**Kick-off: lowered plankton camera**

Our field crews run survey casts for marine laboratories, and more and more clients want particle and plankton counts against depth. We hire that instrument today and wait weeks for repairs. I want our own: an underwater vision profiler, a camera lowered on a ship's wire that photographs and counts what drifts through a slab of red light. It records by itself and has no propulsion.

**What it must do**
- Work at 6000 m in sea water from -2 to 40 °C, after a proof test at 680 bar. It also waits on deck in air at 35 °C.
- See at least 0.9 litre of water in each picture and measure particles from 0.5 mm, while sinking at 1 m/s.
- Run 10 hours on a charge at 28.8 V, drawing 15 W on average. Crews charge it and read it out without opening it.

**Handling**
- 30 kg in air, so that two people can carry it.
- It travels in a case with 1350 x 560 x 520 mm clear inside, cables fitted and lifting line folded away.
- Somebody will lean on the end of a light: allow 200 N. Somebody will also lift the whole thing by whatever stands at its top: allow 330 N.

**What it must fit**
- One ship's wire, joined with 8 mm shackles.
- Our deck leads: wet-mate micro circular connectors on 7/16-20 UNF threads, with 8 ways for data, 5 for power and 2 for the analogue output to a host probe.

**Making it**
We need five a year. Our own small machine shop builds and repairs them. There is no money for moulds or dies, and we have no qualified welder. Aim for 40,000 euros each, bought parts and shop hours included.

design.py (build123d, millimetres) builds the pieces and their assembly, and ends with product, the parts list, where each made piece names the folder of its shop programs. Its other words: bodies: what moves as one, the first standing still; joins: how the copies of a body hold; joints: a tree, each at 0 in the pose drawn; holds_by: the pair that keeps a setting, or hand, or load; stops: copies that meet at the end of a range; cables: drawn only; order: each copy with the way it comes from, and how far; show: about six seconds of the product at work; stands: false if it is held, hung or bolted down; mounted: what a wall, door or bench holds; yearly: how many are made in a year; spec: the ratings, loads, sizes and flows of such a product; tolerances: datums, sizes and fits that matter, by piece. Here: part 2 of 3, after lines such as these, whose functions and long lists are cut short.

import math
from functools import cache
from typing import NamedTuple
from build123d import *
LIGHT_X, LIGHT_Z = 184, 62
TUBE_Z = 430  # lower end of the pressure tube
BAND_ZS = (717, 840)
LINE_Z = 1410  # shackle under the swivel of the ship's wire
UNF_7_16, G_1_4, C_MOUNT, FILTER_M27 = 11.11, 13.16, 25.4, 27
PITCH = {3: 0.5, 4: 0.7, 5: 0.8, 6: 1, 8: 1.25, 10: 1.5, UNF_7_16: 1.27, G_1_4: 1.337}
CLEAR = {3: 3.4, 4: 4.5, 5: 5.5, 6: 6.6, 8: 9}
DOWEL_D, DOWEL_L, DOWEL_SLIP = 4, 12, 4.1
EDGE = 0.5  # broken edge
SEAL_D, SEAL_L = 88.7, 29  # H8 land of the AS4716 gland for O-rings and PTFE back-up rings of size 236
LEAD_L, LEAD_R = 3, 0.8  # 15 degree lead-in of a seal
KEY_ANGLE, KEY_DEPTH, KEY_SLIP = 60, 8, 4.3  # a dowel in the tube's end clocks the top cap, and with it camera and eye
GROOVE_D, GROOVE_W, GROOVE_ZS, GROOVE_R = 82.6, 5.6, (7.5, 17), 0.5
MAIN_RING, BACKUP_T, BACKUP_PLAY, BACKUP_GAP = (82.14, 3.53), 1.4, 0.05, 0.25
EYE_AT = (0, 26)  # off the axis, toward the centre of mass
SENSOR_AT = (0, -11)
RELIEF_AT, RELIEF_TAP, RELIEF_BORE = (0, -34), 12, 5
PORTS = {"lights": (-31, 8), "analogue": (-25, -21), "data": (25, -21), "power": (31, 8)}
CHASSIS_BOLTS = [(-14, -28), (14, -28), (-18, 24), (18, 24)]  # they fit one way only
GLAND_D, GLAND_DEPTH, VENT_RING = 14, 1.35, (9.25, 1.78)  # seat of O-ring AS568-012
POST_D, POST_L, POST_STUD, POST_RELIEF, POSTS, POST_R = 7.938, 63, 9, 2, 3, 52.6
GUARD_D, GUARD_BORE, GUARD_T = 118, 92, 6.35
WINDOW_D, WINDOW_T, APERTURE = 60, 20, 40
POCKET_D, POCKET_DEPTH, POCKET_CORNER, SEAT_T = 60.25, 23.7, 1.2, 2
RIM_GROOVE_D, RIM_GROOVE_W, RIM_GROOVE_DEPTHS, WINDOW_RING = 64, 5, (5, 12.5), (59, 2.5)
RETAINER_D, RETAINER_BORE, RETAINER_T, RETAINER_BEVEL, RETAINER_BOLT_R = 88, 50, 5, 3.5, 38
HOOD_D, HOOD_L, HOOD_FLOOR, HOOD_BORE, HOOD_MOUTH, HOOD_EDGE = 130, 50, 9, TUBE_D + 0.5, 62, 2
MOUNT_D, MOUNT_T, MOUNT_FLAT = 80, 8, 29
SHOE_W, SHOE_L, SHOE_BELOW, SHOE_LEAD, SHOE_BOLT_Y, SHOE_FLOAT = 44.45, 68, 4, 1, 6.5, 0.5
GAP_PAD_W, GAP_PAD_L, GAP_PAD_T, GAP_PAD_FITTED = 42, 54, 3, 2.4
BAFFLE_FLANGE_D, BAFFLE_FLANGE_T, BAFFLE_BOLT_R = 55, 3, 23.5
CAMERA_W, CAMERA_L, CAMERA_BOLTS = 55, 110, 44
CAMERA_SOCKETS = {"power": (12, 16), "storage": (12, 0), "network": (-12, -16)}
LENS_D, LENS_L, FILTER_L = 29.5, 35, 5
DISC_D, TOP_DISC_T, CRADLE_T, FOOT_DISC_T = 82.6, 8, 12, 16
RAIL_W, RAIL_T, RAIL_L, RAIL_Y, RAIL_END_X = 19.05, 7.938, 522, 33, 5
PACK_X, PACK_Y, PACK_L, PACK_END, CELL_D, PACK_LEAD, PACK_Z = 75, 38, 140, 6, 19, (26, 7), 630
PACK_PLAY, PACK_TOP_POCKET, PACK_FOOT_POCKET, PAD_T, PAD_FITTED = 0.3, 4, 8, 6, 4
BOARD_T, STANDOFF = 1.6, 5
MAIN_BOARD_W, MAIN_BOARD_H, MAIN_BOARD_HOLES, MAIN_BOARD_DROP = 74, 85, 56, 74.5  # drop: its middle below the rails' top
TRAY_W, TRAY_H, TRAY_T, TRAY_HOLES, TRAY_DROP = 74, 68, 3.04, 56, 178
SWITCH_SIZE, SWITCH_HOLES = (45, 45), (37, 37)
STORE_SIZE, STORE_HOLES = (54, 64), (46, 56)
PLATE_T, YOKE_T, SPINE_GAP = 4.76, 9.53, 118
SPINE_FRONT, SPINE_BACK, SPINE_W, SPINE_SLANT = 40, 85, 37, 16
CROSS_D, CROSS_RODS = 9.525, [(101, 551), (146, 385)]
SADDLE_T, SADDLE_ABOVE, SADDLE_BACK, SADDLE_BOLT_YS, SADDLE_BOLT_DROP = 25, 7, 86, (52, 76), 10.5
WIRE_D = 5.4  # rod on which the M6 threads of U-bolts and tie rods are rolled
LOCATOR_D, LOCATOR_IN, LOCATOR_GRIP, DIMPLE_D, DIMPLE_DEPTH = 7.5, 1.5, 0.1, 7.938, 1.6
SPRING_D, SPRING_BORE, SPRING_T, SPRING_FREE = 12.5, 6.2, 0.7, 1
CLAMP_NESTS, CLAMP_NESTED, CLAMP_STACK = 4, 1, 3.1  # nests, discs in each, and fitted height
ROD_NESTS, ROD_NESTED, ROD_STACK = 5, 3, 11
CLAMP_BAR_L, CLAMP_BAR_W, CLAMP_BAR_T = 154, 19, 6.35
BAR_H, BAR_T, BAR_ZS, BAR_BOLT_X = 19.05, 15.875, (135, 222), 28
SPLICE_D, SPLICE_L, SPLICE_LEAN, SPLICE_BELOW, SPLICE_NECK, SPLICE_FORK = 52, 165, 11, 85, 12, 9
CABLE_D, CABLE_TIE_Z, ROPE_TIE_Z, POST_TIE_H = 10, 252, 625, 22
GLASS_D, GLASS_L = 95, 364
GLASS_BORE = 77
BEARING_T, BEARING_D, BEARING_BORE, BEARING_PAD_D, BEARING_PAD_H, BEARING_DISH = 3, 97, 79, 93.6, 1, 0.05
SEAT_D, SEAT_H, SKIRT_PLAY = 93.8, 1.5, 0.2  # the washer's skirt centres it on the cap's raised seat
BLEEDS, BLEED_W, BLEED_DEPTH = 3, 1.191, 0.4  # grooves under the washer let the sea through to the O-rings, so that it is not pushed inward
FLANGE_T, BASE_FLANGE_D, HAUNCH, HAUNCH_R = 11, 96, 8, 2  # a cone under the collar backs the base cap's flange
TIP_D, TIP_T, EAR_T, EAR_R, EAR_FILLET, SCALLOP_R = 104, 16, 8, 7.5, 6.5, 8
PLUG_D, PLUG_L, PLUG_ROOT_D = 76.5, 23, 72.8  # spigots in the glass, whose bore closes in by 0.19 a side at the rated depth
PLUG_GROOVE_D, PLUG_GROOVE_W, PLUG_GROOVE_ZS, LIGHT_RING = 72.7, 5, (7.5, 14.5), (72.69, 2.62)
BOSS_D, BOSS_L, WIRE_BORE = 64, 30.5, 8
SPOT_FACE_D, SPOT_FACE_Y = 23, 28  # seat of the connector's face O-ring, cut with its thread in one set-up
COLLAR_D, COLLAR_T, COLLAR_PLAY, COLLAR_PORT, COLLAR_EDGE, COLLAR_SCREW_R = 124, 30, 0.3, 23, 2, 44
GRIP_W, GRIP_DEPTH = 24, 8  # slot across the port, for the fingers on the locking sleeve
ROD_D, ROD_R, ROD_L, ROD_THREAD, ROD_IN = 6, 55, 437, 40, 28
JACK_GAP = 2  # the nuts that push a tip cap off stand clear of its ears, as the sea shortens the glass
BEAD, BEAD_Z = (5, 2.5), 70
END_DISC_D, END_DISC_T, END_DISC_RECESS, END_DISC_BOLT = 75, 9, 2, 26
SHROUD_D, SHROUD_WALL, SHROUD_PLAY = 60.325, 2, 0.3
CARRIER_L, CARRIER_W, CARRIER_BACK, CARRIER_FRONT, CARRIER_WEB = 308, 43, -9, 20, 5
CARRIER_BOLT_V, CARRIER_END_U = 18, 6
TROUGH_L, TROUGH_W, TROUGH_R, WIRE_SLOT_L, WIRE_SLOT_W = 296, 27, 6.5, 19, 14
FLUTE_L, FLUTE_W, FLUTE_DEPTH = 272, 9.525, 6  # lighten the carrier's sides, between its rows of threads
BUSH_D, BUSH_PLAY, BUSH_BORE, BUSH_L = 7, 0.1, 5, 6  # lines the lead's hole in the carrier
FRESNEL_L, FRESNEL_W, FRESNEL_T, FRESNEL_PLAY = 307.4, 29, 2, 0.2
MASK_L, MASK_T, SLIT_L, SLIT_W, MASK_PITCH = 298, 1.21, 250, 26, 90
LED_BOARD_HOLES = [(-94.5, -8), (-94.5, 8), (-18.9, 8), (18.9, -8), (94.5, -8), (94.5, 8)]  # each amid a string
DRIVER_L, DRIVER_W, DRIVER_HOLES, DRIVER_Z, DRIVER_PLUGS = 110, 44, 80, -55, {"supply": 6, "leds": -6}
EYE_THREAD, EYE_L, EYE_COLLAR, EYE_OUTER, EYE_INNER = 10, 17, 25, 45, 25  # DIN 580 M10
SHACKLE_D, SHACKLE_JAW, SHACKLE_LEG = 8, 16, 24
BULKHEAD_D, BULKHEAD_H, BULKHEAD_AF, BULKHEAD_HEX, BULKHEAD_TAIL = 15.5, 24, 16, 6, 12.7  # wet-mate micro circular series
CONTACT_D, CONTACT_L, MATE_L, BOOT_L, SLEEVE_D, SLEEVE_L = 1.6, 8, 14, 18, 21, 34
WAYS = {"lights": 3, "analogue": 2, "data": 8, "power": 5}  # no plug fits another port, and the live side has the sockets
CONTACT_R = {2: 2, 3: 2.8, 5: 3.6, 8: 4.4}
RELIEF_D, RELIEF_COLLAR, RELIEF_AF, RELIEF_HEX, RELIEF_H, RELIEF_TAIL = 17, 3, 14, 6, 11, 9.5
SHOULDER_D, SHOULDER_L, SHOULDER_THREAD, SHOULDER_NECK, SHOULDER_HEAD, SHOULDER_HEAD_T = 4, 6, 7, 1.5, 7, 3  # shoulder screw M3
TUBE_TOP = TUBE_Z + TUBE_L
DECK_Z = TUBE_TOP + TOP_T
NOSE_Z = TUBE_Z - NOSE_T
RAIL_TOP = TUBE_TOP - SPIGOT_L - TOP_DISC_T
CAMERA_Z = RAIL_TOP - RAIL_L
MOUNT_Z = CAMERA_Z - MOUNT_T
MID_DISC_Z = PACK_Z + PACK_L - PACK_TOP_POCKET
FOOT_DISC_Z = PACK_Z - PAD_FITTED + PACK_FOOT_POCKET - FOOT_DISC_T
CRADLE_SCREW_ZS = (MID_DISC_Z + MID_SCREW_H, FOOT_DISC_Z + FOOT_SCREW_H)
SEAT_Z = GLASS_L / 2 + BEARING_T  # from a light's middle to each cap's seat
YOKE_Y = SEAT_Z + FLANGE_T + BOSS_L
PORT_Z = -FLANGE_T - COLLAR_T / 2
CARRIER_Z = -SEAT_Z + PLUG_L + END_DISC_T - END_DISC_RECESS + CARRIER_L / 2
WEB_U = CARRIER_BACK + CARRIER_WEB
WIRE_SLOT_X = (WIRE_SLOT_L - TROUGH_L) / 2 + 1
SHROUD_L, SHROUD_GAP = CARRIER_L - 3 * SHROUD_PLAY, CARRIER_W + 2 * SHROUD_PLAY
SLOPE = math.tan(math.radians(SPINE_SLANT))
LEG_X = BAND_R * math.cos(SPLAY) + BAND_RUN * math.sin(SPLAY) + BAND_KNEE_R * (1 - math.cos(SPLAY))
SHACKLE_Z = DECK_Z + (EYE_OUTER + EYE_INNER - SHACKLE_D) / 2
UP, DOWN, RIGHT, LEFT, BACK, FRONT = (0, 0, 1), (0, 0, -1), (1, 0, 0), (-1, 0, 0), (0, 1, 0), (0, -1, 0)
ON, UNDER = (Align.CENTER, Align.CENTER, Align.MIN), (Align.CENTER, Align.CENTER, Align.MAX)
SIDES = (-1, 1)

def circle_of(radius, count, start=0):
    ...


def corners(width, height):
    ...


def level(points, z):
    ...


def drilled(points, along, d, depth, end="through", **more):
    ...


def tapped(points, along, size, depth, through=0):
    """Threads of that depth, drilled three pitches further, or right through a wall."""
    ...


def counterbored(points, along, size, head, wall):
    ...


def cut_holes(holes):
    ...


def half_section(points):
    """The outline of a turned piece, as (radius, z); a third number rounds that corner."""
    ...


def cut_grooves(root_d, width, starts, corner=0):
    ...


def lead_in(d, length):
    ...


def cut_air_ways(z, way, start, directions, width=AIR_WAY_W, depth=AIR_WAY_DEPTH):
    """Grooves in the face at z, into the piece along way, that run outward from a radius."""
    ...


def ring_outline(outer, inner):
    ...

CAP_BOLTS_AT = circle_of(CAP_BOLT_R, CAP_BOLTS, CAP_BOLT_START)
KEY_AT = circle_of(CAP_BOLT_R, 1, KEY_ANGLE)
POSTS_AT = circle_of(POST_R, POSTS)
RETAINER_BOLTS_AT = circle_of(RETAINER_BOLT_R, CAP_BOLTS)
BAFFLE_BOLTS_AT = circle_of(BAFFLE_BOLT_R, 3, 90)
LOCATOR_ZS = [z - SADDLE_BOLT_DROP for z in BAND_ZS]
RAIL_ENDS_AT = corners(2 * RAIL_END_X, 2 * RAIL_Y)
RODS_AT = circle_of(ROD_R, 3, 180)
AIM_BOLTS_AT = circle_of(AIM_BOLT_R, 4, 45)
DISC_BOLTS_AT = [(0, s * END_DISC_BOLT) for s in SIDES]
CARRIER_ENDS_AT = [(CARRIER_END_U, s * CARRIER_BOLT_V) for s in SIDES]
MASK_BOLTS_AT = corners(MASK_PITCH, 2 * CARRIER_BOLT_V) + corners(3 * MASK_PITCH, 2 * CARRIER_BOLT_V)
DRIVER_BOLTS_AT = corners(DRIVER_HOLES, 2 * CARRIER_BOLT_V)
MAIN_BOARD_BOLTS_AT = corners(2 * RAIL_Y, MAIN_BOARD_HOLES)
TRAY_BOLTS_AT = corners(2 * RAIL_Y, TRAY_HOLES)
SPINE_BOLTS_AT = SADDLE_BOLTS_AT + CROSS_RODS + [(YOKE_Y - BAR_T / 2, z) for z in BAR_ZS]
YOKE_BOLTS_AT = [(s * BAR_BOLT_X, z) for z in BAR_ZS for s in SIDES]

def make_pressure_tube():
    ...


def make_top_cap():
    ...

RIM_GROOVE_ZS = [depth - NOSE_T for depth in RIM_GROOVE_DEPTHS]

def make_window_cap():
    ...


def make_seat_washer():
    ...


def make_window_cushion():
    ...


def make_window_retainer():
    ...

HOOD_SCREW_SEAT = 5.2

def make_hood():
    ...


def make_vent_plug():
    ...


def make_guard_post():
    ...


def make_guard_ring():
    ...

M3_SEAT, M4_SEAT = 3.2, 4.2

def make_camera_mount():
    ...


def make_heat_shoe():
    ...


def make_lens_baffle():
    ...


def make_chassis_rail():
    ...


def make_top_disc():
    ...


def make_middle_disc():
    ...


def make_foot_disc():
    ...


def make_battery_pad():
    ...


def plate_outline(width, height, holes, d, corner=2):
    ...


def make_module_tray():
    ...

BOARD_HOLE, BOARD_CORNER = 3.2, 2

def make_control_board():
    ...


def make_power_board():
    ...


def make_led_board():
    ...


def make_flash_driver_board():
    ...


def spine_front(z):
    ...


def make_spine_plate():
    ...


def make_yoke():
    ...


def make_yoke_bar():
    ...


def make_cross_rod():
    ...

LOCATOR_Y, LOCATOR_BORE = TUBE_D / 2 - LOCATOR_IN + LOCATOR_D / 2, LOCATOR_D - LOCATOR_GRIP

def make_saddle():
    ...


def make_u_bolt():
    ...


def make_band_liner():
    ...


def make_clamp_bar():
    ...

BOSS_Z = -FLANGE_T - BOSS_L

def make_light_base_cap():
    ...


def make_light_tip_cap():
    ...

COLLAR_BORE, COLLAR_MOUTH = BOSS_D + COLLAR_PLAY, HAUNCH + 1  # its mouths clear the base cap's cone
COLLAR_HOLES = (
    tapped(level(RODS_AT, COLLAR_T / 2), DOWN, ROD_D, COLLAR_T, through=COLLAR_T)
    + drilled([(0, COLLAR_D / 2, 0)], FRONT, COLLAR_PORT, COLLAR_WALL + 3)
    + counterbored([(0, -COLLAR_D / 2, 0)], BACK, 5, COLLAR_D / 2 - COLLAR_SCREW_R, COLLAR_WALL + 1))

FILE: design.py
def make_light_collar():
    with BuildPart() as collar:
        extrude(ring_outline(COLLAR_D, COLLAR_BORE), COLLAR_T / 2, both=True)
        rims = collar.edges().filter_by(GeomType.CIRCLE).group_by(SortBy.RADIUS)
        chamfer(rims[-1], COLLAR_EDGE)
        chamfer(collar.edges().filter_by(GeomType.CIRCLE).group_by(SortBy.RADIUS)[0], COLLAR_MOUTH)
        with Locations((0, COLLAR_D / 2, 0)):
            Box(COLLAR_D, 2 * GRIP_DEPTH, GRIP_W, mode=Mode.SUBTRACT)
        cut_holes(COLLAR_HOLES)
    return collar.part


def make_tie_rod():
    with BuildPart() as rod:
        Cylinder(WIRE_D / 2, ROD_L, align=ON)
        with Locations((0, 0, 0), (0, 0, ROD_L - ROD_THREAD)):
            Cylinder(ROD_D / 2, ROD_THREAD, align=ON)
        ends = rod.faces().sort_by(Axis.Z)
        chamfer(ends[0].edges() + ends[-1].edges(), EDGE)
    return rod.part


SKIRT_L = SEAT_H - SKIRT_PLAY
BEARING_SKIRT = [((SEAT_D + SKIRT_PLAY) / 2, -SKIRT_L), ((SEAT_D + SKIRT_PLAY) / 2, 0), (BEARING_BORE / 2, 0)]
BEARING_PAD = [(BEARING_BORE / 2, BEARING_T - BEARING_DISH), (BEARING_PAD_D / 2, BEARING_T), (BEARING_PAD_D / 2, BEARING_T - BEARING_PAD_H), (BEARING_D / 2, BEARING_T - BEARING_PAD_H)]
BLEED_WAYS = circle_of(1, BLEEDS, 90)


def make_bearing_washer():
    with BuildPart() as washer:
        revolve(half_section(BEARING_SKIRT + BEARING_PAD + [(BEARING_D / 2, -SKIRT_L)]), Axis.Z)
        cut_air_ways(-SKIRT_L, UP, PLUG_D / 2, BLEED_WAYS, BLEED_W, SKIRT_L + BLEED_DEPTH)
    return washer.part


END_DISC_FLOOR, END_DISC_SEAT_D = END_DISC_T - END_DISC_RECESS, SHROUD_D + SHROUD_PLAY
END_DISC_HOLES = (
    counterbored(level(DISC_BOLTS_AT, END_DISC_FLOOR), DOWN, 4, M4_SEAT, END_DISC_FLOOR)
    + counterbored(level(CARRIER_ENDS_AT, 0), UP, 4, M4_SEAT, END_DISC_FLOOR)
    + drilled([(0, 0, 0)], UP, WIRE_BORE, END_DISC_FLOOR))


def make_end_disc():
    with BuildPart() as disc:
        Cylinder(END_DISC_D / 2, END_DISC_T, align=ON)
        chamfer(disc.edges().filter_by(GeomType.CIRCLE), EDGE)
        with Locations((0, 0, END_DISC_FLOOR)):
            Cylinder(END_DISC_SEAT_D / 2, END_DISC_RECESS, align=ON, mode=Mode.SUBTRACT)
        cut_holes(END_DISC_HOLES)
    return disc.part


# Shroud, carrier, lens and mask lie along x and shine toward +z.
def make_shroud():
    with BuildPart() as shroud:
        extrude(Plane.YZ * ring_outline(SHROUD_D, SHROUD_D - 2 * SHROUD_WALL), SHROUD_L / 2, both=True)
        Box(SHROUD_L, SHROUD_GAP, SHROUD_D, align=ON, mode=Mode.SUBTRACT)
    return shroud.part


REBATE_W, REBATE_DEPTH = FRESNEL_W + 2 * FRESNEL_PLAY, FRESNEL_T + FRESNEL_PLAY
DRIVER_FEET_AT = [(DRIVER_Z - CARRIER_Z + x, y) for x, y in DRIVER_BOLTS_AT]
CARRIER_HOLES = (
    tapped(level(MASK_BOLTS_AT, CARRIER_FRONT), DOWN, 3, 6)
    + tapped(level(LED_BOARD_HOLES, WEB_U), DOWN, 3, CARRIER_WEB, through=CARRIER_WEB)
    + tapped(level(DRIVER_FEET_AT, CARRIER_BACK), UP, 3, 7)
    + [hole for s in SIDES for hole in tapped([(s * CARRIER_L / 2, v, u) for u, v in CARRIER_ENDS_AT], (-s, 0, 0), 4, 10.5)]
    + drilled([(-CARRIER_L / 2, 0, 0)], RIGHT, BUSH_D, BUSH_L + 1))


def trough_outline():
    with BuildSketch(Plane.XY.offset(WEB_U)) as outline:
        RectangleRounded(TROUGH_L, TROUGH_W, TROUGH_R)
    return outline.sketch


def wire_slot_outline():
    with BuildSketch(Plane.XY.offset(WEB_U)) as outline:
        with Locations((WIRE_SLOT_X, 0)):
            SlotOverall(WIRE_SLOT_L, WIRE_SLOT_W)
    return outline.sketch


def make_led_carrier():
    with BuildPart() as carrier:
        with Locations((0, 0, CARRIER_BACK)):
            Box(CARRIER_L, CARRIER_W, CARRIER_FRONT - CARRIER_BACK, align=ON)
        extrude(trough_outline(), CARRIER_FRONT - WEB_U, mode=Mode.SUBTRACT)
        with Locations((0, 0, CARRIER_FRONT)):
            Box(CARRIER_L, REBATE_W, REBATE_DEPTH, align=UNDER, mode=Mode.SUBTRACT)
        extrude(wire_slot_outline(), -CARRIER_WEB, mode=Mode.SUBTRACT)
        with BuildSketch(*[Plane((0, s * CARRIER_W / 2, CARRIER_END_U), x_dir=RIGHT, z_dir=(0, -s, 0)) for s in SIDES]):
            SlotOverall(FLUTE_L, FLUTE_W)
        extrude(amount=FLUTE_DEPTH, mode=Mode.SUBTRACT)
        cut_holes(CARRIER_HOLES)
    return carrier.part


def slit_mask_outline():
    with BuildSketch() as outline:
        add(plate_outline(MASK_L, CARRIER_W, MASK_BOLTS_AT, CLEAR[3]))
        RectangleRounded(SLIT_L, SLIT_W, 1, mode=Mode.SUBTRACT)
    return outline.sketch


def make_slit_mask():
    with BuildPart() as mask:
        extrude(slit_mask_outline(), MASK_T)
    return mask.part


# ======== Bought parts

def hexagon(across_flats, z=0):
    with BuildSketch(Plane.XY.offset(z)) as outline:
        RegularPolygon(across_flats / 2, 6, major_radius=False)
    return outline.sketch


def shank(d, length):
    tip = min(0.12 * d, 0.6)
    return [(0, -length), (d / 2 - tip, -length), (d / 2, tip - length), (d / 2, 0)]


def make_cap_screw(d, length):  # ISO 4762
    head, key = {3: (5.5, 2.5), 4: (7, 3), 5: (8.5, 4), 8: (13, 6)}[d]
    with BuildPart() as screw:
        revolve(half_section(shank(d, length) + [(head / 2, 0), (head / 2, 0.9 * d), (0.45 * head, d), (0, d)]), Axis.Z)
        extrude(hexagon(key, d), -0.55 * d, mode=Mode.SUBTRACT)
    return screw.part


def make_button_screw(d, length):  # ISO 7380
    head, key = {3: (5.7, 2), 5: (9.5, 3), 6: (10.5, 4)}[d]
    height = 0.55 * d
    with BuildPart() as screw:
        with BuildSketch(Plane.XZ):
            with BuildLine():
                Polyline((0.2 * head, height), (0, height), *shank(d, length), (head / 2, 0), (head / 2, 0.15 * height))
                RadiusArc((0.2 * head, height), (head / 2, 0.15 * height), 0.6 * head)
            make_face()
        revolve(axis=Axis.Z)
        extrude(hexagon(key, height), -0.6 * height, mode=Mode.SUBTRACT)
    return screw.part


def make_countersunk_screw(d, length):  # ISO 10642
    with BuildPart() as screw:
        revolve(half_section(shank(d, length)[:-1] + [(d / 2, -0.62 * d), (1.12 * d, 0), (0, 0)]), Axis.Z)
        extrude(hexagon(0.625 * d), -0.45 * d, mode=Mode.SUBTRACT)
    return screw.part


def make_hex_bolt(d, length):  # ISO 4017
    flats, height = {6: (10, 4), 8: (13, 5.3)}[d]
    with BuildPart() as bolt:
        revolve(half_section(shank(d, length) + [(0, 0)]), Axis.Z)
        extrude(hexagon(flats), height)
    return bolt.part


NUT_AF, NUT_T, LOCK_NUT_T, WASHER_T = 10, 5.2, 7, 1.6  # M6
WAVE_T = 0.5  # DIN 137, pressed flat


def make_nut(locking=False):  # ISO 4032, ISO 7040
    with BuildPart() as nut:
        extrude(hexagon(NUT_AF), NUT_T)
        if locking:
            with Locations((0, 0, NUT_T)):
                Cone(4.7, 4, LOCK_NUT_T - NUT_T, align=ON)
        Hole(3)
    return nut.part


def make_ring(outer, inner, thickness):
    with BuildPart() as ring:
        extrude(ring_outline(outer, inner), thickness)
    return ring.part


def make_o_ring(bore, cord):
    with BuildPart() as ring:
        Torus((bore + cord) / 2, cord / 2)
    return ring.part


def make_back_up_ring(bore, root):
    return make_ring(bore - BACKUP_PLAY, root + BACKUP_PLAY, BACKUP_T)


def make_spring_stack(fitted):  # its discs are drawn as one, at the fitted height
    return make_ring(SPRING_D, SPRING_BORE, fitted)


def make_dowel():  # ISO 2338
    with BuildPart() as dowel:
        Cylinder(DOWEL_D / 2, DOWEL_L, align=ON)
        chamfer(dowel.edges().filter_by(GeomType.CIRCLE), 0.4)
    return dowel.part


def make_ball():
    with BuildPart() as ball:
        Sphere(LOCATOR_D / 2)
    return ball.part


def make_shoulder_screw():
    top, neck = SHOULDER_L + SHOULDER_HEAD_T, 1.5 - 0.8 * PITCH[3]
    with BuildPart() as screw:
        revolve(half_section(shank(3, SHOULDER_THREAD)[:-1] + [(1.5, -SHOULDER_NECK), (neck, -SHOULDER_NECK), (neck, 0), (SHOULDER_D / 2, 0), (SHOULDER_D / 2, SHOULDER_L),
                                                               (SHOULDER_HEAD / 2, SHOULDER_L), (SHOULDER_HEAD / 2, top), (0, top)]), Axis.Z)
        extrude(hexagon(2, top), -SHOULDER_HEAD_T / 2, mode=Mode.SUBTRACT)
    return screw.part


def make_gap_pad():  # at its free thickness
    with BuildPart() as pad:
        Box(GAP_PAD_W, GAP_PAD_L, GAP_PAD_T, align=ON)
    return pad.part


STANDOFF_STUD, STANDOFF_AF, STANDOFF_DEPTH, STANDOFF_UNDERCUT = 6, 5.5, 3.5, 0.75


def make_standoff():
    with BuildPart() as standoff:
        Cylinder(0.59 * STANDOFF_AF, STANDOFF, align=ON)
        chamfer(standoff.edges().filter_by(GeomType.CIRCLE), 0.08 * STANDOFF_AF)
        with BuildSketch():
            RegularPolygon(STANDOFF_AF / 2, 6, major_radius=False, rotation=30)
        extrude(amount=STANDOFF, mode=Mode.INTERSECT)
        with Locations((0, 0, STANDOFF)):
            Cylinder(1.5, STANDOFF_DEPTH, align=UNDER, mode=Mode.SUBTRACT)
        Cylinder(1.5 - 0.65 * PITCH[3], STANDOFF_UNDERCUT, align=UNDER)
        with Locations((0, 0, -STANDOFF_UNDERCUT)):
            Cylinder(1.5, STANDOFF_STUD - STANDOFF_UNDERCUT, align=UNDER)
        chamfer(standoff.edges().group_by(Axis.Z)[0], 0.6 * PITCH[3])
    return standoff.part


def make_lifting_eye():
    wire = (EYE_OUTER - EYE_INNER) / 2
    with BuildPart() as eye:
        revolve(half_section(shank(EYE_THREAD, EYE_L) + [(EYE_COLLAR / 2, 0), (EYE_COLLAR / 2, 3.6), (0.28 * wire, 8), (0, 8)]), Axis.Z)
        with Locations((0, 0, EYE_OUTER / 2 + 0.01)):
            Torus((EYE_OUTER - wire) / 2, wire / 2, rotation=(90, 0, 0))
    return eye.part


SHACKLE_R = (SHACKLE_JAW + SHACKLE_D) / 2


def make_shackle_bow():
    with BuildPart() as bow:
        with BuildLine(Plane.XZ):
            Line((-SHACKLE_R, 0), (-SHACKLE_R, SHACKLE_LEG))
            RadiusArc((-SHACKLE_R, SHACKLE_LEG), (SHACKLE_R, SHACKLE_LEG), SHACKLE_R)
            Line((SHACKLE_R, SHACKLE_LEG), (SHACKLE_R, 0))
        with BuildSketch():
            with Locations((-SHACKLE_R, 0)):
                Circle(SHACKLE_D / 2 - 0.1)
        sweep()
        with Locations(*[(s * SHACKLE_R, 0, 0) for s in SIDES]):
            Cylinder(SHACKLE_D, SHACKLE_D, rotation=(0, 90, 0))
        Cylinder(SHACKLE_D / 2, 4 * SHACKLE_R, rotation=(0, 90, 0), mode=Mode.SUBTRACT)
    return bow.part


def make_shackle_pin():
    with BuildPart() as pin:
        revolve(half_section(shank(SHACKLE_D, SHACKLE_JAW + 2 * SHACKLE_D) + [(6, 0), (6, 3), (0, 3)]), Axis.Z)
        with Locations((0, 0, 8)):
            Cylinder(6.5, 4, rotation=(90, 0, 0))
            Cylinder(1.5, 4, rotation=(90, 0, 0), mode=Mode.SUBTRACT)
    return pin.part


SWIVEL_EYE_R, SWIVEL_WIRE, SWIVEL_L = 13, 7, 84


def make_swivel():
    with BuildPart() as swivel:
        with Locations((0, 0, SWIVEL_L / 2)):
            Cylinder(9, SWIVEL_L - 2 * SWIVEL_EYE_R + 2)
        chamfer(swivel.edges().filter_by(GeomType.CIRCLE), 3)
        with Locations((0, 0, 0), (0, 0, SWIVEL_L)):
            Torus(SWIVEL_EYE_R, SWIVEL_WIRE / 2, rotation=(90, 0, 0))
    return swivel.part


def add_contacts(ways, z, outward, pins):
    """Pins that stand on the face at z, or sockets in it."""
    with Locations(Plane((0, 0, z), x_dir=RIGHT, z_dir=outward)):
        with PolarLocations(CONTACT_R[ways], ways):
            if pins:
                Cylinder(CONTACT_D / 2, CONTACT_L - EDGE, align=ON)
            else:
                Cylinder(CONTACT_D / 2, CONTACT_L, align=UNDER, mode=Mode.SUBTRACT)


def make_bulkhead_connector(port, pins=False):
    with BuildPart() as connector:
        revolve(half_section(shank(UNF_7_16, BULKHEAD_TAIL) + [(BULKHEAD_D / 2, 0), (BULKHEAD_D / 2, BULKHEAD_H), (0, BULKHEAD_H)]), Axis.Z)
        extrude(hexagon(BULKHEAD_AF), BULKHEAD_HEX)
        add_contacts(WAYS[port], BULKHEAD_H, UP, pins)
    return connector.part


def make_wet_plug(port, pins=True, boot=BOOT_L):
    """A cable leaves the boot, or a short boot is the grip of a blind plug."""
    r = BULKHEAD_D / 2 - 0.25
    with BuildPart() as plug:
        revolve(half_section([(0, 0), (r, 0), (r, MATE_L), (6, MATE_L), (6, MATE_L + 4), (CABLE_D / 2, MATE_L + boot), (0, MATE_L + boot)]), Axis.Z)
        add_contacts(WAYS[port], 0, DOWN, pins)
    return plug.part


def make_relief_valve():  # its poppet and spring are not drawn
    cap = RELIEF_AF / 2 - 1
    with BuildPart() as valve:
        revolve(half_section(shank(UNF_7_16, RELIEF_TAIL) + [(RELIEF_D / 2, 0), (RELIEF_D / 2, RELIEF_COLLAR), (cap, RELIEF_COLLAR),
                                                            (cap, RELIEF_H - EDGE), (cap - EDGE, RELIEF_H), (0, RELIEF_H)]), Axis.Z)
        extrude(hexagon(RELIEF_AF, RELIEF_COLLAR), RELIEF_HEX)
    return valve.part


SLEEVE_Z = BULKHEAD_H + MATE_L + 2 - SLEEVE_L + 1


def make_locking_sleeve():
    with BuildPart() as sleeve:
        extrude(ring_outline(SLEEVE_D, 12.6), SLEEVE_L)
        chamfer(sleeve.edges().filter_by(GeomType.CIRCLE).group_by(SortBy.RADIUS)[-1], 1)
        Cylinder(BULKHEAD_D / 2, BULKHEAD_H + MATE_L - SLEEVE_Z, align=ON, mode=Mode.SUBTRACT)
    return sleeve.part


SENSOR_TAIL = 12


def make_pressure_sensor():
    with BuildPart() as sensor:
        revolve(half_section(shank(G_1_4, SENSOR_TAIL) + [(9.5, 0), (9.5, 2), (8.5, 2), (8.5, 18), (7, 20), (1.5, 20), (1.5, 14), (0, 14)]), Axis.Z)
        extrude(hexagon(19, 2), 8)
    return sensor.part


def make_window():
    r = WINDOW_D / 2
    with BuildPart() as window:
        revolve(half_section([(0, 0), (r - EDGE, 0), (r, EDGE), *lead_in(WINDOW_D, WINDOW_T), (0, WINDOW_T)]), Axis.Z)
    return window.part


def make_glass_tube():
    r, bore, half = GLASS_D / 2, GLASS_BORE / 2, GLASS_L / 2
    end = [(r, half - EDGE), (r - EDGE, half), (bore + LEAD_R, half), (bore, half - LEAD_L)]
    with BuildPart() as glass:
        revolve(half_section(end + [(x, -z) for x, z in end[::-1]]), Axis.Z)
    return glass.part


CAMERA_TAP, MOUNT_THREAD_L, FILTER_THREAD_L = 7, 4, 2
SOCKET_X, SOCKET_Y, SOCKET_H, TONGUE_L = 15, 13, 6, 8
TONGUES = {"power": (9, 9, 4), "storage": (12, 4.5, 0.5), "network": (11.7, 8, 0.5)}  # length, width and corner: circular, USB-A, RJ45
ELBOW_H, ELBOW_AXIS, ELBOW_BOOT, ELBOW_BOOT_D = 14, 8, 15, 7


def tongue_outline(socket, x=0, y=0, z=0):
    with BuildSketch(Plane.XY.offset(z)) as outline:
        with Locations((x, y)):
            RectangleRounded(*TONGUES[socket])
    return outline.sketch


def make_camera():
    with BuildPart() as camera:
        with BuildSketch():
            RectangleRounded(CAMERA_W, CAMERA_W, 4)
        extrude(amount=CAMERA_L)
        Cylinder(C_MOUNT / 2, 12, align=ON, mode=Mode.SUBTRACT)  # C-mount, 1 inch x 32
        cut_holes(drilled(level(corners(CAMERA_BOLTS, CAMERA_BOLTS), 0), UP, 3, CAMERA_TAP, "flat"))
        with Locations(*level(CAMERA_SOCKETS.values(), CAMERA_L)):
            Box(SOCKET_X, SOCKET_Y, SOCKET_H, align=ON)
        for socket, (x, y) in CAMERA_SOCKETS.items():
            extrude(tongue_outline(socket, x, y, CAMERA_L + SOCKET_H), -TONGUE_L - EDGE, mode=Mode.SUBTRACT)
    return camera.part


def make_camera_plug(socket):
    """A right-angle plug, whose lead leaves along x."""
    with BuildPart() as plug:
        Box(SOCKET_X, SOCKET_Y, ELBOW_H, align=ON)
        fillet(plug.edges().group_by(Axis.Z)[-1], 2)
        with Locations(Plane((0, 0, ELBOW_AXIS), z_dir=RIGHT)):
            Cylinder(ELBOW_BOOT_D / 2, ELBOW_BOOT, align=ON)
        extrude(tongue_outline(socket), -TONGUE_L)
    return plug.part


def make_camera_lens():
    r = LENS_D / 2
    with BuildPart() as lens:
        revolve(half_section([(0, MOUNT_THREAD_L), (C_MOUNT / 2, MOUNT_THREAD_L), (C_MOUNT / 2, 0), (r, 0), (r, -LENS_L),
                              (FILTER_M27 / 2, -LENS_L), (FILTER_M27 / 2, 3 - LENS_L), (0, 3 - LENS_L)]), Axis.Z)
        cut_grooves(LENS_D - 1.5, 1.5, (-10, -22))
    return lens.part


def make_filter():
    r = LENS_D / 2
    with BuildPart() as band_pass:
        revolve(half_section([(0, FILTER_THREAD_L), (FILTER_M27 / 2, FILTER_THREAD_L), (FILTER_M27 / 2, 0), (r, 0), (r, -FILTER_L),
                              (r - 2, -FILTER_L), (r - 2, -1), (0, -1)]), Axis.Z)
    return band_pass.part


def make_battery():
    """Two layers of eight 18650 cells in a sleeve, between end boards that carry the protection."""
    with BuildPart() as pack:
        with BuildSketch():
            RectangleRounded(PACK_X, PACK_Y, CELL_D / 2)
        extrude(amount=PACK_L)
        with BuildSketch(Plane.XY.offset(PACK_END)):
            Rectangle(2 * PACK_X, 2 * PACK_Y)
            Rectangle(PACK_X - CELL_D / 2, PACK_Y - CELL_D / 2, mode=Mode.SUBTRACT)
            with GridLocations((PACK_X - CELL_D) / 3, PACK_Y - CELL_D, 4, 2):
                Circle(CELL_D / 2 - 0.25, mode=Mode.SUBTRACT)
        extrude(amount=PACK_L - 2 * PACK_END, mode=Mode.SUBTRACT)
    return pack.part


MODULE_PLUG_H = 5
SWITCH_PLUGS = {"supply": (10, 1), "deck": (0, 1), "camera": (-10, 1)}
STORE_PLUGS = {"camera": (14, 1)}


def make_module(size, holes, plugs):
    with BuildPart() as module:
        extrude(plate_outline(*size, corners(*holes), BOARD_HOLE), BOARD_T)
        with Locations((0, 0, BOARD_T)):
            Box(0.4 * size[0], 0.4 * size[1], 2, align=ON)
        with Locations(*[(x, edge * (size[1] / 2 - 3), BOARD_T) for x, edge in plugs.values()]):
            Box(9, 6, MODULE_PLUG_H, align=ON)
    return module.part


def make_fresnel_lens():  # its grooves are not drawn
    with BuildPart() as lens:
        Box(FRESNEL_L, FRESNEL_W, FRESNEL_T, align=ON)
    return lens.part


def make_desiccant():
    with BuildPart() as bag:
        Box(50, 28, 7, align=ON)
        fillet(bag.edges().group_by(Axis.Z)[-1], 3)
    return bag.part


def make_splice():
    with BuildPart() as splice:
        Cylinder(SPLICE_D / 2, SPLICE_L, align=ON)
        fillet(splice.edges().filter_by(GeomType.CIRCLE), 10)
        with Locations((0, 0, SPLICE_L)):
            Cone(9, CABLE_D / 2 + 1, SPLICE_NECK, align=ON)
        with Locations(*[(s * SPLICE_FORK, 0, 0) for s in SIDES]):
            Cone(CABLE_D / 2 + 0.5, 6.5, SPLICE_NECK, align=UNDER)
    return splice.part


TIE_W, TIE_T, TIE_SKEW, TIE_OVAL = 3.6, 1.2, 45, 1.5
SPINE_LOOP = ((-7, 7), (SPINE_W - 1.8, 5.5))
ROD_LOOP = ((0, 6.8), (CROSS_D + CABLE_D / 2 - 6.7, 6.8))
POST_LOOP = ((0, CABLE_D / 2 + 0.05), (10.5, POST_D / 2 + 0.05))
SPLICE_LOOP = ((0, SPLICE_D / 2 + 0.05), (SPLICE_D / 2 + CROSS_D - 6.7, 6.8))

def tie_outline(loop, grow, oval):
    (x0, r0), (x1, r1) = loop
    leave = math.degrees(math.acos((r0 - r1) / (x1 - x0)))
    with BuildSketch() as outline:
        with BuildLine():
            first = EllipticalCenterArc((x0, 0), r0 + grow, oval * (r0 + grow), start_angle=leave, arc_size=360 - 2 * leave)
            second = EllipticalCenterArc((x1, 0), r1 + grow, oval * (r1 + grow), start_angle=-leave, arc_size=2 * leave)
            Line(first @ 1, second @ 0)
            Line(second @ 1, first @ 0)
        make_face()
    return outline.sketch


def make_cable_tie(loop, oval=1):
    """Drawn closed and skew round two things that cross. loop: place and radius of each; the head sits on the first."""
    with BuildPart() as tie:
        extrude(tie_outline(loop, TIE_T, oval), TIE_W / 2, both=True)
        extrude(tie_outline(loop, 0, oval), TIE_W, both=True, mode=Mode.SUBTRACT)
        with Locations((loop[0][0] - loop[0][1] - TIE_T / 4, 0, 0)):
            Box(5, 5, 6, align=(Align.MAX, Align.CENTER, Align.CENTER))
    return tie.part


# ======== Where each copy stands

def at(x=0, y=0, z=0, up=UP, across=None):
    across = across or (BACK if abs(up[0]) == 1 else RIGHT)
    return Plane((x, y, z), x_dir=across, z_dir=up).location


def spots(frame, points, z=0, up=UP):
    return [frame * at(x, y, z, up) for x, y in points]


WORLD = Location()
TOP_CAP, WINDOW_CAP = at(z=TUBE_TOP), at(z=TUBE_Z)
MAIN_SPIGOTS = [at(z=TUBE_TOP, up=DOWN), WINDOW_CAP]
BOARD_X = RAIL_W / 2 + STANDOFF
CONTROL = at(-BOARD_X, 0, RAIL_TOP - MAIN_BOARD_DROP, LEFT, FRONT)
POWER = at(BOARD_X, 0, RAIL_TOP - MAIN_BOARD_DROP, RIGHT, BACK)
TRAY = at(RAIL_W / 2, 0, RAIL_TOP - TRAY_DROP, RIGHT, BACK)
SWITCH = TRAY * at(z=TRAY_T + STANDOFF)
STORE = TRAY * at(z=-STANDOFF, up=DOWN, across=LEFT)
DECK_PORTS = {name: at(x, y, DECK_Z) for name, (x, y) in PORTS.items()}
WINDOW_SEAT = NOSE_Z + POCKET_DEPTH
WINDOW_Z = WINDOW_SEAT - SEAT_T - WINDOW_T
HOOD_Z = NOSE_Z - HOOD_FLOOR
SHOE_TOP = MOUNT_Z - SHOE_BELOW + SHOE_L
GUARD_Z = DECK_Z + POST_L
SWIVEL_SLACK = SWIVEL_EYE_R - SWIVEL_WIRE / 2 - SHACKLE_D / 2
SWIVEL_Z = LINE_Z + SWIVEL_SLACK
WIRE_Z = SWIVEL_Z + SWIVEL_L + SWIVEL_SLACK
SHACKLES = [at(*EYE_AT, SHACKLE_Z, UP, BACK), at(*EYE_AT, LINE_Z, DOWN, BACK), at(*EYE_AT, WIRE_Z, UP, BACK)]
CAMERA_PLUGS = {name: at(x, y, CAMERA_Z + CAMERA_L + SOCKET_H, UP, LEFT if x > 0 else RIGHT) for name, (x, y) in CAMERA_SOCKETS.items()}

# Light A stands at -x and light B at +x. Both have their connector on top; what is inside turns with the beam.
BEAMS = [at(s * LIGHT_X, 0, LIGHT_Z, FRONT, (-s, 0, 0)) for s in SIDES]
BASES = [at(s * LIGHT_X, SEAT_Z, LIGHT_Z, FRONT, RIGHT) for s in SIDES]
TIPS = [beam * at(z=SEAT_Z) for beam in BEAMS]
COLLARS = [at(s * LIGHT_X, SEAT_Z + FLANGE_T + COLLAR_T / 2, LIGHT_Z, (0, s, 0), (-s, 0, 0)) for s in SIDES]
LIGHT_PORTS = [base * at(0, SPOT_FACE_Y, PORT_Z, BACK) for base in BASES]
CARRIERS = [beam * at(z=CARRIER_Z, up=RIGHT, across=UP) for beam in BEAMS]
END_DISCS = [[beam * at(z=CARRIER_Z + s * (CARRIER_L / 2 + END_DISC_FLOOR), up=(0, 0, -s)) for s in SIDES] for beam in BEAMS]
LED_BOARDS = [carrier * at(z=WEB_U) for carrier in CARRIERS]
DRIVERS = [carrier * at(DRIVER_Z - CARRIER_Z, 0, CARRIER_BACK - STANDOFF, DOWN) for carrier in CARRIERS]
COLLAR_FACE = -SEAT_Z - FLANGE_T

SPLICE_UP = Vector(0, -math.sin(math.radians(SPLICE_LEAN)), math.cos(math.radians(SPLICE_LEAN)))
SPLICE_BACK = Vector(0, SPLICE_UP.Z, -SPLICE_UP.Y)
SPLICE_TIED = Vector(0, *CROSS_RODS[1]) - SPLICE_BACK * (SPLICE_D + CROSS_D) / 2
SPLICE = at(*(SPLICE_TIED - SPLICE_UP * SPLICE_BELOW), tuple(SPLICE_UP))
SPINE_UP = Vector(0, -SLOPE, 1).normalized()
SPINE_X = (SPINE_GAP + PLATE_T) / 2


def tie_place(point, along, side):
    """Its loop runs from the point toward the back, skew to what lies along that way."""
    return at(*point, tuple(along), (0, along.Z, -along.Y)) * Rot(side * TIE_SKEW, 0, 0)


CABLE_TIES = [tie_place((s * SPINE_X, spine_front(CABLE_TIE_Z), CABLE_TIE_Z), SPINE_UP, -s) for s in SIDES]
ROPE_TIE = tie_place((-SPINE_X, spine_front(ROPE_TIE_Z), ROPE_TIE_Z), SPINE_UP, -1)
POST_TIE = at(z=DECK_Z + POST_TIE_H) * Rot(0, 0, 360 / POSTS) * at(POST_R + POST_LOOP[1][0], across=LEFT)
ROD_TIE = tie_place((0, CROSS_RODS[0][0] - (CROSS_D + CABLE_D) / 2, CROSS_RODS[0][1]), Vector(UP), 1)

PLACES = {
    "Main O-ring": [cap * at(z=z + (GROOVE_W - BACKUP_T) / 2) for cap in MAIN_SPIGOTS for z in GROOVE_ZS],
    "Back-up ring": [cap * at(z=z + GROOVE_W - BACKUP_T - BACKUP_GAP) for cap in MAIN_SPIGOTS for z in GROOVE_ZS],
    "Window O-ring": [WINDOW_CAP * at(z=z + (RIM_GROOVE_W - BACKUP_T) / 2) for z in RIM_GROOVE_ZS],
    "Window back-up ring": [WINDOW_CAP * at(z=z + RIM_GROOVE_W - BACKUP_T - BACKUP_GAP) for z in RIM_GROOVE_ZS],
    "Top cap screw": spots(WORLD, CAP_BOLTS_AT, DECK_Z),
    "Window cap screw": spots(WORLD, CAP_BOLTS_AT, NOSE_Z, DOWN),
    "Retainer screw": spots(WORLD, RETAINER_BOLTS_AT, NOSE_Z - RETAINER_T, DOWN),
    "Hood screw": spots(WORLD, POSTS_AT, HOOD_Z + HOOD_SCREW_SEAT, DOWN),
    "Guard post": spots(WORLD, POSTS_AT, DECK_Z),
    "Guard screw": spots(WORLD, POSTS_AT, GUARD_Z + GUARD_T),
    "Vent plug": [tip * at(z=TIP_T) for tip in TIPS],
    "Locking sleeve": [port * at(z=SLEEVE_Z) for port in DECK_PORTS.values()],
    "Dowel": [at(*KEY_AT[0], TUBE_TOP - KEY_DEPTH)] + [at(0, YOKE_Y - 8, z, BACK) for z in BAR_ZS],
    "Mount screw": spots(WORLD, RAIL_ENDS_AT, MOUNT_Z + M4_SEAT, DOWN),
    "Camera screw": spots(WORLD, corners(CAMERA_BOLTS, CAMERA_BOLTS), MOUNT_Z + M3_SEAT, DOWN),
    "Baffle screw": spots(WORLD, BAFFLE_BOLTS_AT, MOUNT_Z - BAFFLE_FLANGE_T, DOWN),
    "Heat shoe": [at(z=MOUNT_Z - SHOE_BELOW, across=(s, 0, 0)) for s in SIDES],
    "Gap pad": [at(s * CAMERA_W / 2, 0, SHOE_TOP - 1 - GAP_PAD_L / 2, (s, 0, 0)) for s in SIDES],
    "Shoe screw": [at(s * MOUNT_FLAT, t * SHOE_BOLT_Y, MOUNT_Z + MOUNT_T / 2, (s, 0, 0)) for s in SIDES for t in SIDES],
    "Chassis rail": [at(0, s * RAIL_Y, CAMERA_Z) for s in SIDES],
    "Rail screw": spots(WORLD, RAIL_ENDS_AT, RAIL_TOP + TOP_DISC_T - M4_SEAT),
    "Chassis screw": spots(WORLD, CHASSIS_BOLTS, RAIL_TOP, DOWN),
    "Cradle screw": [at(0, s * (RAIL_Y + RAIL_T / 2), z, (0, s, 0)) for z in CRADLE_SCREW_ZS for s in SIDES],
    "Tray screw": spots(TRAY, TRAY_BOLTS_AT, TRAY_T),
    "Desiccant bag": [carrier * at(60, 0, CARRIER_BACK, DOWN) for carrier in CARRIERS] + [at(CAMERA_W / 2, 0, (SHOE_TOP + CAMERA_Z + CAMERA_L) / 2, RIGHT, UP)],
    "Spine plate": [at(x, 0, 0, RIGHT, BACK) for x in (-SPINE_GAP / 2 - PLATE_T, SPINE_GAP / 2)],
    "Spine screw": [at(s * (SPINE_GAP / 2 + PLATE_T), y, z, (s, 0, 0)) for s in SIDES for y, z in SPINE_BOLTS_AT],
    "Saddle": [at(z=z) for z in BAND_ZS],
    "U-bolt": [at(z=z) for z in BAND_ZS],
    "Band liner": [at(z=z, across=LEFT) for z in BAND_ZS],
    "Clamp bar": [at(0, SADDLE_BACK, z, BACK) for z in BAND_ZS],
    "Saddle ball": [at(0, LOCATOR_Y, z) for z in LOCATOR_ZS],
    "Clamp spring": [at(s * LEG_X, SADDLE_BACK + CLAMP_BAR_T, z, BACK) for z in BAND_ZS for s in SIDES],
    "Cross rod": [at(0, y, z) for y, z in CROSS_RODS],
    "Yoke bar": [at(0, YOKE_Y - BAR_T / 2, z) for z in BAR_ZS],
    "Yoke bolt": [at(x, YOKE_Y + YOKE_T, z, BACK) for x, z in YOKE_BOLTS_AT],
    "Spine tie": CABLE_TIES + [ROPE_TIE],
    "Shackle": SHACKLES,
    "Shackle pin": [shackle * at(SHACKLE_JAW / 2 + SHACKLE_D, up=RIGHT) for shackle in SHACKLES],
}
PLACES["Clamp washer"] = [spring * at(z=CLAMP_STACK) for spring in PLACES["Clamp spring"]]
PLACES["Clamp nut"] = [washer * at(z=WASHER_T) for washer in PLACES["Clamp washer"]]
PLACES["Vent O-ring"] = [plug * at(z=-GLAND_DEPTH / 2) for plug in PLACES["Vent plug"]]
STOOD_OFF = ([spots(driver, DRIVER_BOLTS_AT) for driver in DRIVERS] + [spots(board, MAIN_BOARD_BOLTS_AT) for board in (CONTROL, POWER)]
             + [spots(SWITCH, corners(*SWITCH_HOLES)), spots(STORE, corners(*STORE_HOLES))])
PLACES["Standoff"] = [hole * at(z=-STANDOFF) for board in STOOD_OFF for hole in board]
PLACES["Board washer"] = [hole * at(z=BOARD_T) for board in STOOD_OFF for hole in board]
PLACES["Board screw"] = [washer * at(z=WAVE_T) for washer in PLACES["Board washer"]]


def light_places(k):
    beam, base, tip, carrier = BEAMS[k], BASES[k], TIPS[k], CARRIERS[k]
    behind_yoke, spigots = BOSS_Z - YOKE_T, (base, tip * at(up=DOWN))
    return {
        "Light base cap": [base],
        "Light tip cap": [tip],
        "Light collar": [COLLARS[k]],
        "Collar screw": [COLLARS[k] * at(0, -COLLAR_SCREW_R, 0, FRONT)],
        "Glass tube": [beam],
        "Bearing washer": list(spigots),
        "Light O-ring": [cap * at(z=z + (PLUG_GROOVE_W - BACKUP_T) / 2) for cap in spigots for z in PLUG_GROOVE_ZS],
        "Light back-up ring": [cap * at(z=z + PLUG_GROOVE_W - BACKUP_T - BACKUP_GAP) for cap in spigots for z in PLUG_GROOVE_ZS],
        "Tie rod": spots(beam, RODS_AT, COLLAR_FACE - ROD_IN),
        "Rod nut": [beam * at(x, y, COLLAR_FACE, UP, (-y, x, 0)) for x, y in RODS_AT],
        "Jack nut": [tip * at(x, y, SEAT_H - JACK_GAP - NUT_T, UP, (-y, x, 0)) for x, y in RODS_AT],
        "Rod spring": spots(tip, RODS_AT, EAR_T),
        "Tip nut": [tip * at(x, y, EAR_T + ROD_STACK, UP, (-y, x, 0)) for x, y in RODS_AT],
        "Rod bead": [bead for s in SIDES for bead in spots(beam, RODS_AT, s * BEAD_Z)],
        "End disc": END_DISCS[k],
        "Disc screw": spots(END_DISCS[k][0], DISC_BOLTS_AT, END_DISC_FLOOR - M4_SEAT),
        "Carrier screw": [screw for disc in END_DISCS[k] for screw in spots(disc, CARRIER_ENDS_AT, M4_SEAT, DOWN)],
        "LED carrier": [carrier],
        "Lead grommet": [carrier * at(-CARRIER_L / 2, up=RIGHT)],
        "Shroud": [carrier],
        "LED board": [LED_BOARDS[k]],
        "LED screw": spots(LED_BOARDS[k], LED_BOARD_HOLES, BOARD_T),
        "Collimating lens": [carrier * at(z=CARRIER_FRONT - REBATE_DEPTH)],
        "Slit mask": [carrier * at(z=CARRIER_FRONT)],
        "Mask screw": spots(carrier, MASK_BOLTS_AT, CARRIER_FRONT + MASK_T),
        "Flash driver board": [DRIVERS[k]],
        "Lamp connector": [LIGHT_PORTS[k]],
        "Lamp plug": [LIGHT_PORTS[k] * at(z=BULKHEAD_H)],
        "Light sleeve": [LIGHT_PORTS[k] * at(z=SLEEVE_Z)],
        "Aim washer": spots(base, AIM_BOLTS_AT, behind_yoke, DOWN),
        "Aim bolt": spots(base, AIM_BOLTS_AT, behind_yoke - WASHER_T, DOWN),
    }


LIGHT_PLACES = [light_places(k) for k in (0, 1)]
PLACES.update({name: places + LIGHT_PLACES[1][name] for name, places in LIGHT_PLACES[0].items()})


def copies(name, piece):
    return [place * piece for place in PLACES[name]]


if __name__ == "__main__":
    assembly = Compound(children=[
        at(z=TUBE_Z) * make_pressure_tube(),  # Pressure tube-1
        TOP_CAP * make_top_cap(),  # Top cap-1
        WINDOW_CAP * make_window_cap(),  # Window cap-1
        *copies("Main O-ring", make_o_ring(*MAIN_RING)),  # Main O-ring
        *copies("Back-up ring", make_back_up_ring(SEAL_D, GROOVE_D)),  # Back-up ring
        *copies("Top cap screw", make_cap_screw(5, 30)),  # Top cap screw
        *copies("Window cap screw", make_cap_screw(5, 35)),  # Window cap screw
        at(z=WINDOW_SEAT - SEAT_T) * make_seat_washer(),  # Seat washer-1
        at(z=WINDOW_Z) * make_window(),  # Window-1
        *copies("Window O-ring", make_o_ring(*WINDOW_RING)),  # Window O-ring
        *copies("Window back-up ring", make_back_up_ring(RIM_GROOVE_D, WINDOW_D)),  # Window back-up ring
        at(z=NOSE_Z) * make_window_cushion(),  # Window cushion-1
        at(z=NOSE_Z - RETAINER_T) * make_window_retainer(),  # Window retainer-1
        *copies("Retainer screw", make_countersunk_screw(4, 12)),  # Retainer screw
        at(z=HOOD_Z) * make_hood(),  # Hood-1
        *copies("Hood screw", make_cap_screw(5, 12)),  # Hood screw
        *copies("Guard post", make_guard_post()),  # Guard post
        at(z=GUARD_Z) * make_guard_ring(),  # Guard ring-1
        *copies("Guard screw", make_button_screw(5, 12)),  # Guard screw
        *copies("Vent plug", make_vent_plug()),  # Vent plug
        *copies("Vent O-ring", make_o_ring(*VENT_RING)),  # Vent O-ring
        at(*SENSOR_AT, DECK_Z) * make_pressure_sensor(),  # Pressure sensor-1
        at(*RELIEF_AT, DECK_Z) * make_relief_valve(),  # Relief valve-1
        DECK_PORTS["lights"] * make_bulkhead_connector("lights"),  # Harness connector-1
        DECK_PORTS["analogue"] * make_bulkhead_connector("analogue"),  # Analogue connector-1
        DECK_PORTS["data"] * make_bulkhead_connector("data"),  # Data connector-1
        DECK_PORTS["power"] * make_bulkhead_connector("power"),  # Power connector-1
        DECK_PORTS["lights"] * at(z=BULKHEAD_H) * make_wet_plug("lights"),  # Cable plug-1
        DECK_PORTS["analogue"] * at(z=BULKHEAD_H) * make_wet_plug("analogue", boot=BOOT_L / 2),  # Analogue dummy plug-1
        DECK_PORTS["data"] * at(z=BULKHEAD_H) * make_wet_plug("data", boot=BOOT_L / 2),  # Data dummy plug-1
        DECK_PORTS["power"] * at(z=BULKHEAD_H) * make_wet_plug("power"),  # Shorting plug-1
        *copies("Locking sleeve", make_locking_sleeve()),  # Locking sleeve
        at(*EYE_AT, DECK_Z) * make_lifting_eye(),  # Lifting eye-1
        *copies("Shackle", make_shackle_bow()),  # Shackle
        *copies("Shackle pin", make_shackle_pin()),  # Shackle pin
        at(*EYE_AT, SWIVEL_Z) * make_swivel(),  # Line swivel-1
        at(z=MOUNT_Z) * make_lens_baffle(),  # Lens baffle-1
        *copies("Baffle screw", make_button_screw(3, 8)),  # Baffle screw
        at(z=MOUNT_Z) * make_camera_mount(),  # Camera mount-1
        *copies("Dowel", make_dowel()),  # Dowel
        *copies("Mount screw", make_cap_screw(4, 12)),  # Mount screw
        at(z=CAMERA_Z) * make_camera(),  # Camera-1
        *copies("Camera screw", make_cap_screw(3, 10)),  # Camera screw
        *copies("Heat shoe", make_heat_shoe()),  # Heat shoe
        *copies("Gap pad", make_gap_pad()),  # Gap pad
        *copies("Shoe screw", make_shoulder_screw()),  # Shoe screw
        CAMERA_PLUGS["power"] * make_camera_plug("power"),  # Camera power plug-1
        CAMERA_PLUGS["storage"] * make_camera_plug("storage"),  # Camera USB plug-1
        CAMERA_PLUGS["network"] * make_camera_plug("network"),  # Camera network plug-1
        at(z=CAMERA_Z) * make_camera_lens(),  # Camera lens-1
        at(z=CAMERA_Z - LENS_L) * make_filter(),  # Red filter-1
        *copies("Desiccant bag", make_desiccant()),  # Desiccant bag
        at(z=RAIL_TOP) * make_top_disc(),  # Top disc-1
        *copies("Chassis rail", make_chassis_rail()),  # Chassis rail
        *copies("Rail screw", make_cap_screw(4, 12)),  # Rail screw
        *copies("Chassis screw", make_cap_screw(4, 16)),  # Chassis screw
        at(z=MID_DISC_Z) * make_middle_disc(),  # Middle disc-1
        *copies("Cradle screw", make_button_screw(3, 16)),  # Cradle screw
        at(z=FOOT_DISC_Z) * make_foot_disc(),  # Foot disc-1
        at(z=PACK_Z - PAD_FITTED) * make_battery_pad(),  # Battery pad-1
        at(z=PACK_Z) * make_battery(),  # Battery-1
        CONTROL * make_control_board(),  # Control board-1
        POWER * make_power_board(),  # Power board-1
        TRAY * make_module_tray(),  # Module tray-1
        *copies("Tray screw", make_button_screw(3, 8)),  # Tray screw
        SWITCH * make_module(SWITCH_SIZE, SWITCH_HOLES, SWITCH_PLUGS),  # Network module-1
        STORE * make_module(STORE_SIZE, STORE_HOLES, STORE_PLUGS),  # Storage module-1
        *copies("Standoff", make_standoff()),  # Standoff
        *copies("Board washer", make_ring(7, 3.2, WAVE_T)),  # Board washer
        *copies("Board screw", make_button_screw(3, 5)),  # Board screw
        *copies("Spine plate", make_spine_plate()),  # Spine plate
        *copies("Spine screw", make_button_screw(6, 20)),  # Spine screw
        *copies("Saddle", make_saddle()),  # Saddle
        *copies("Saddle ball", make_ball()),  # Saddle ball
        *copies("U-bolt", make_u_bolt()),  # U-bolt
        *copies("Band liner", make_band_liner()),  # Band liner
        *copies("Clamp bar", make_clamp_bar()),  # Clamp bar
        *copies("Clamp spring", make_spring_stack(CLAMP_STACK)),  # Clamp spring
        *copies("Clamp washer", make_ring(12, 6.4, WASHER_T)),  # Clamp washer
        *copies("Clamp nut", make_nut(locking=True)),  # Clamp nut
        *copies("Cross rod", make_cross_rod()),  # Cross rod
        *copies("Yoke bar", make_yoke_bar()),  # Yoke bar
        at(0, YOKE_Y + YOKE_T, 0, FRONT) * make_yoke(),  # Yoke-1
        *copies("Yoke bolt", make_hex_bolt(8, 20)),  # Yoke bolt
        SPLICE * make_splice(),  # Harness splice-1
        tie_place(tuple(SPLICE_TIED), SPLICE_UP, 1) * make_cable_tie(SPLICE_LOOP, TIE_OVAL),  # Splice tie-1
        ROD_TIE * make_cable_tie(ROD_LOOP, TIE_OVAL),  # Rod tie-1
        POST_TIE * make_cable_tie(POST_LOOP),  # Post tie-1
        *copies("Spine tie", make_cable_tie(SPINE_LOOP)),  # Spine tie
        *copies("Light base cap", make_light_base_cap()),  # Light base cap
        *copies("Light tip cap", make_light_tip_cap()),  # Light tip cap
        *copies("Light collar", make_light_collar()),  # Light collar
        *copies("Collar screw", make_cap_screw(5, 20)),  # Collar screw
        *copies("Glass tube", make_glass_tube()),  # Glass tube
        *copies("Bearing washer", make_bearing_washer()),  # Bearing washer
        *copies("Light O-ring", make_o_ring(*LIGHT_RING)),  # Light O-ring
        *copies("Light back-up ring", make_back_up_ring(GLASS_BORE, PLUG_GROOVE_D)),  # Light back-up ring
        *copies("Tie rod", make_tie_rod()),  # Tie rod
        *copies("Rod nut", make_nut()),  # Rod nut
        *copies("Jack nut", make_nut()),  # Jack nut
        *copies("Rod spring", make_spring_stack(ROD_STACK)),  # Rod spring
        *copies("Tip nut", make_nut(locking=True)),  # Tip nut
        *copies("Rod bead", make_o_ring(*BEAD)),  # Rod bead
        *copies("End disc", make_end_disc()),  # End disc
        *copies("Disc screw", make_cap_screw(4, 12)),  # Disc screw
        *copies("Carrier screw", make_cap_screw(4, 12)),  # Carrier screw
        *copies("LED carrier", make_led_carrier()),  # LED carrier
        *copies("Lead grommet", make_ring(BUSH_D - BUSH_PLAY, BUSH_BORE, BUSH_L)),  # Lead grommet
        *copies("Shroud", make_shroud()),  # Shroud
        *copies("LED board", make_led_board()),  # LED board
        *copies("LED screw", make_button_screw(3, 6)),  # LED screw
        *copies("Collimating lens", make_fresnel_lens()),  # Collimating lens
        *copies("Slit mask", make_slit_mask()),  # Slit mask
        *copies("Mask screw", make_button_screw(3, 6)),  # Mask screw
        *copies("Flash driver board", make_flash_driver_board()),  # Flash driver board
        *copies("Lamp connector", make_bulkhead_connector("lights", pins=True)),  # Lamp connector
        *copies("Lamp plug", make_wet_plug("lights", pins=False)),  # Lamp plug
        *copies("Light sleeve", make_locking_sleeve()),  # Light sleeve
        *copies("Aim washer", make_ring(12, 6.4, WASHER_T)),  # Aim washer
        *copies("Aim bolt", make_hex_bolt(6, 20)),  # Aim bolt
    ])


# ======== The product

TITANIUM, STAINLESS, ACETAL, ALUMINIUM = "titanium grade 2", "stainless steel 316", "acetal (POM)", "aluminium 6061-T6"
LAMINATE = "phenolic laminate"
# A piece's "order" is the stock that is bought for it; it stands on its process sheet and in its programs.
# The pressure tube and the four caps are of Ti-6Al-4V, which yields at 828 MPa.
HULL_ALLOY = "titanium grade 5"
CAP_STOCK = "Ti-6Al-4V bar, ASTM B348 grade 5, annealed, with mill certificate"
TUBE_STOCK = CAP_STOCK + ", peeled, and deep-hole bored within 0.2 of its size and 0.15 of its axis; no mill tube"
SEAT_STOCK = "glass-cloth phenolic sheet, NEMA G-3, 345 MPa flatwise, plies square to the axis"
BRIGHT, BLACK, WHITE, RUBBER = "stainless steel", "black plastic", "white plastic", "black rubber"


def made(name, material, finish, **more):
    return {name: {"folder": name.lower().replace(" ", "_").replace("-", "_"), "material": material, "finish": finish, **more}}


def marine(name):
    return {"bought": name, "material": STAINLESS, "finish": BRIGHT}


def locked(name):
    return marine(name + ", thread lock")


def patched(name):
    """For screws that are undone in service, or that lie near the acrylic lens."""
    return marine(name + ", nylon locking patch")


def nitrile(ring):
    """90 Shore A."""
    return {"bought": "ORING %gx%g" % ring, "material": "rubber NBR", "finish": RUBBER}


def thread(male, d, pitch, z0, z1, x=0, y=0):
    return {"male": male, "d": d, "pitch": pitch, "from": [x, y, z0], "to": [x, y, z1]}


def wet_plug(name, port, contacts="pins"):
    return {"bought": f"wet-mate {name}, micro circular, {WAYS[port]} {contacts}, 300 V 5 A, 800 bar", "material": "rubber CR", "finish": RUBBER, "grams": 20}


def bulkhead(port, contacts="sockets"):
    return {"bought": f"wet-mate bulkhead connector with face O-ring, micro circular, {WAYS[port]} {contacts}, 300 V 5 A, 800 bar, 7/16-20 UNF",
            "material": TITANIUM, "finish": BRIGHT, "grams": 25,
            "threads": [thread(True, UNF_7_16, PITCH[UNF_7_16], 0, -BULKHEAD_TAIL), thread(True, BULKHEAD_D, 1.27, SLEEVE_Z, SLEEVE_Z + 8)]}


def camera_plug(kind):
    return {"bought": f"right-angle {kind} plug, moulded on its lead", "material": "PVC", "finish": BLACK, "grams": 6}


def spring_stack(nests, nested, fitted):
    laid = f"{nests} nests of {nested} in series" if nested > 1 else "in series"
    free = nests * (SPRING_FREE + (nested - 1) * SPRING_T)
    return {"bought": f"stack of {nests * nested} disc springs DIN 2093 A, 12.5 x 6.2 x 0.7, stainless A4, {laid}, {free:g} mm free, {fitted:g} mm fitted",
            "material": STAINLESS, "finish": BRIGHT, "grams": 0.5 * nests * nested}


def filled_back_up(bore, outer):
    return {"bought": f"split back-up ring for a gland {bore:g} x {outer:g}, {BACKUP_T:g} thick, PTFE with 25% glass fibre",
            "material": "PTFE", "finish": WHITE, "grams": 1.5, "flexible": True}
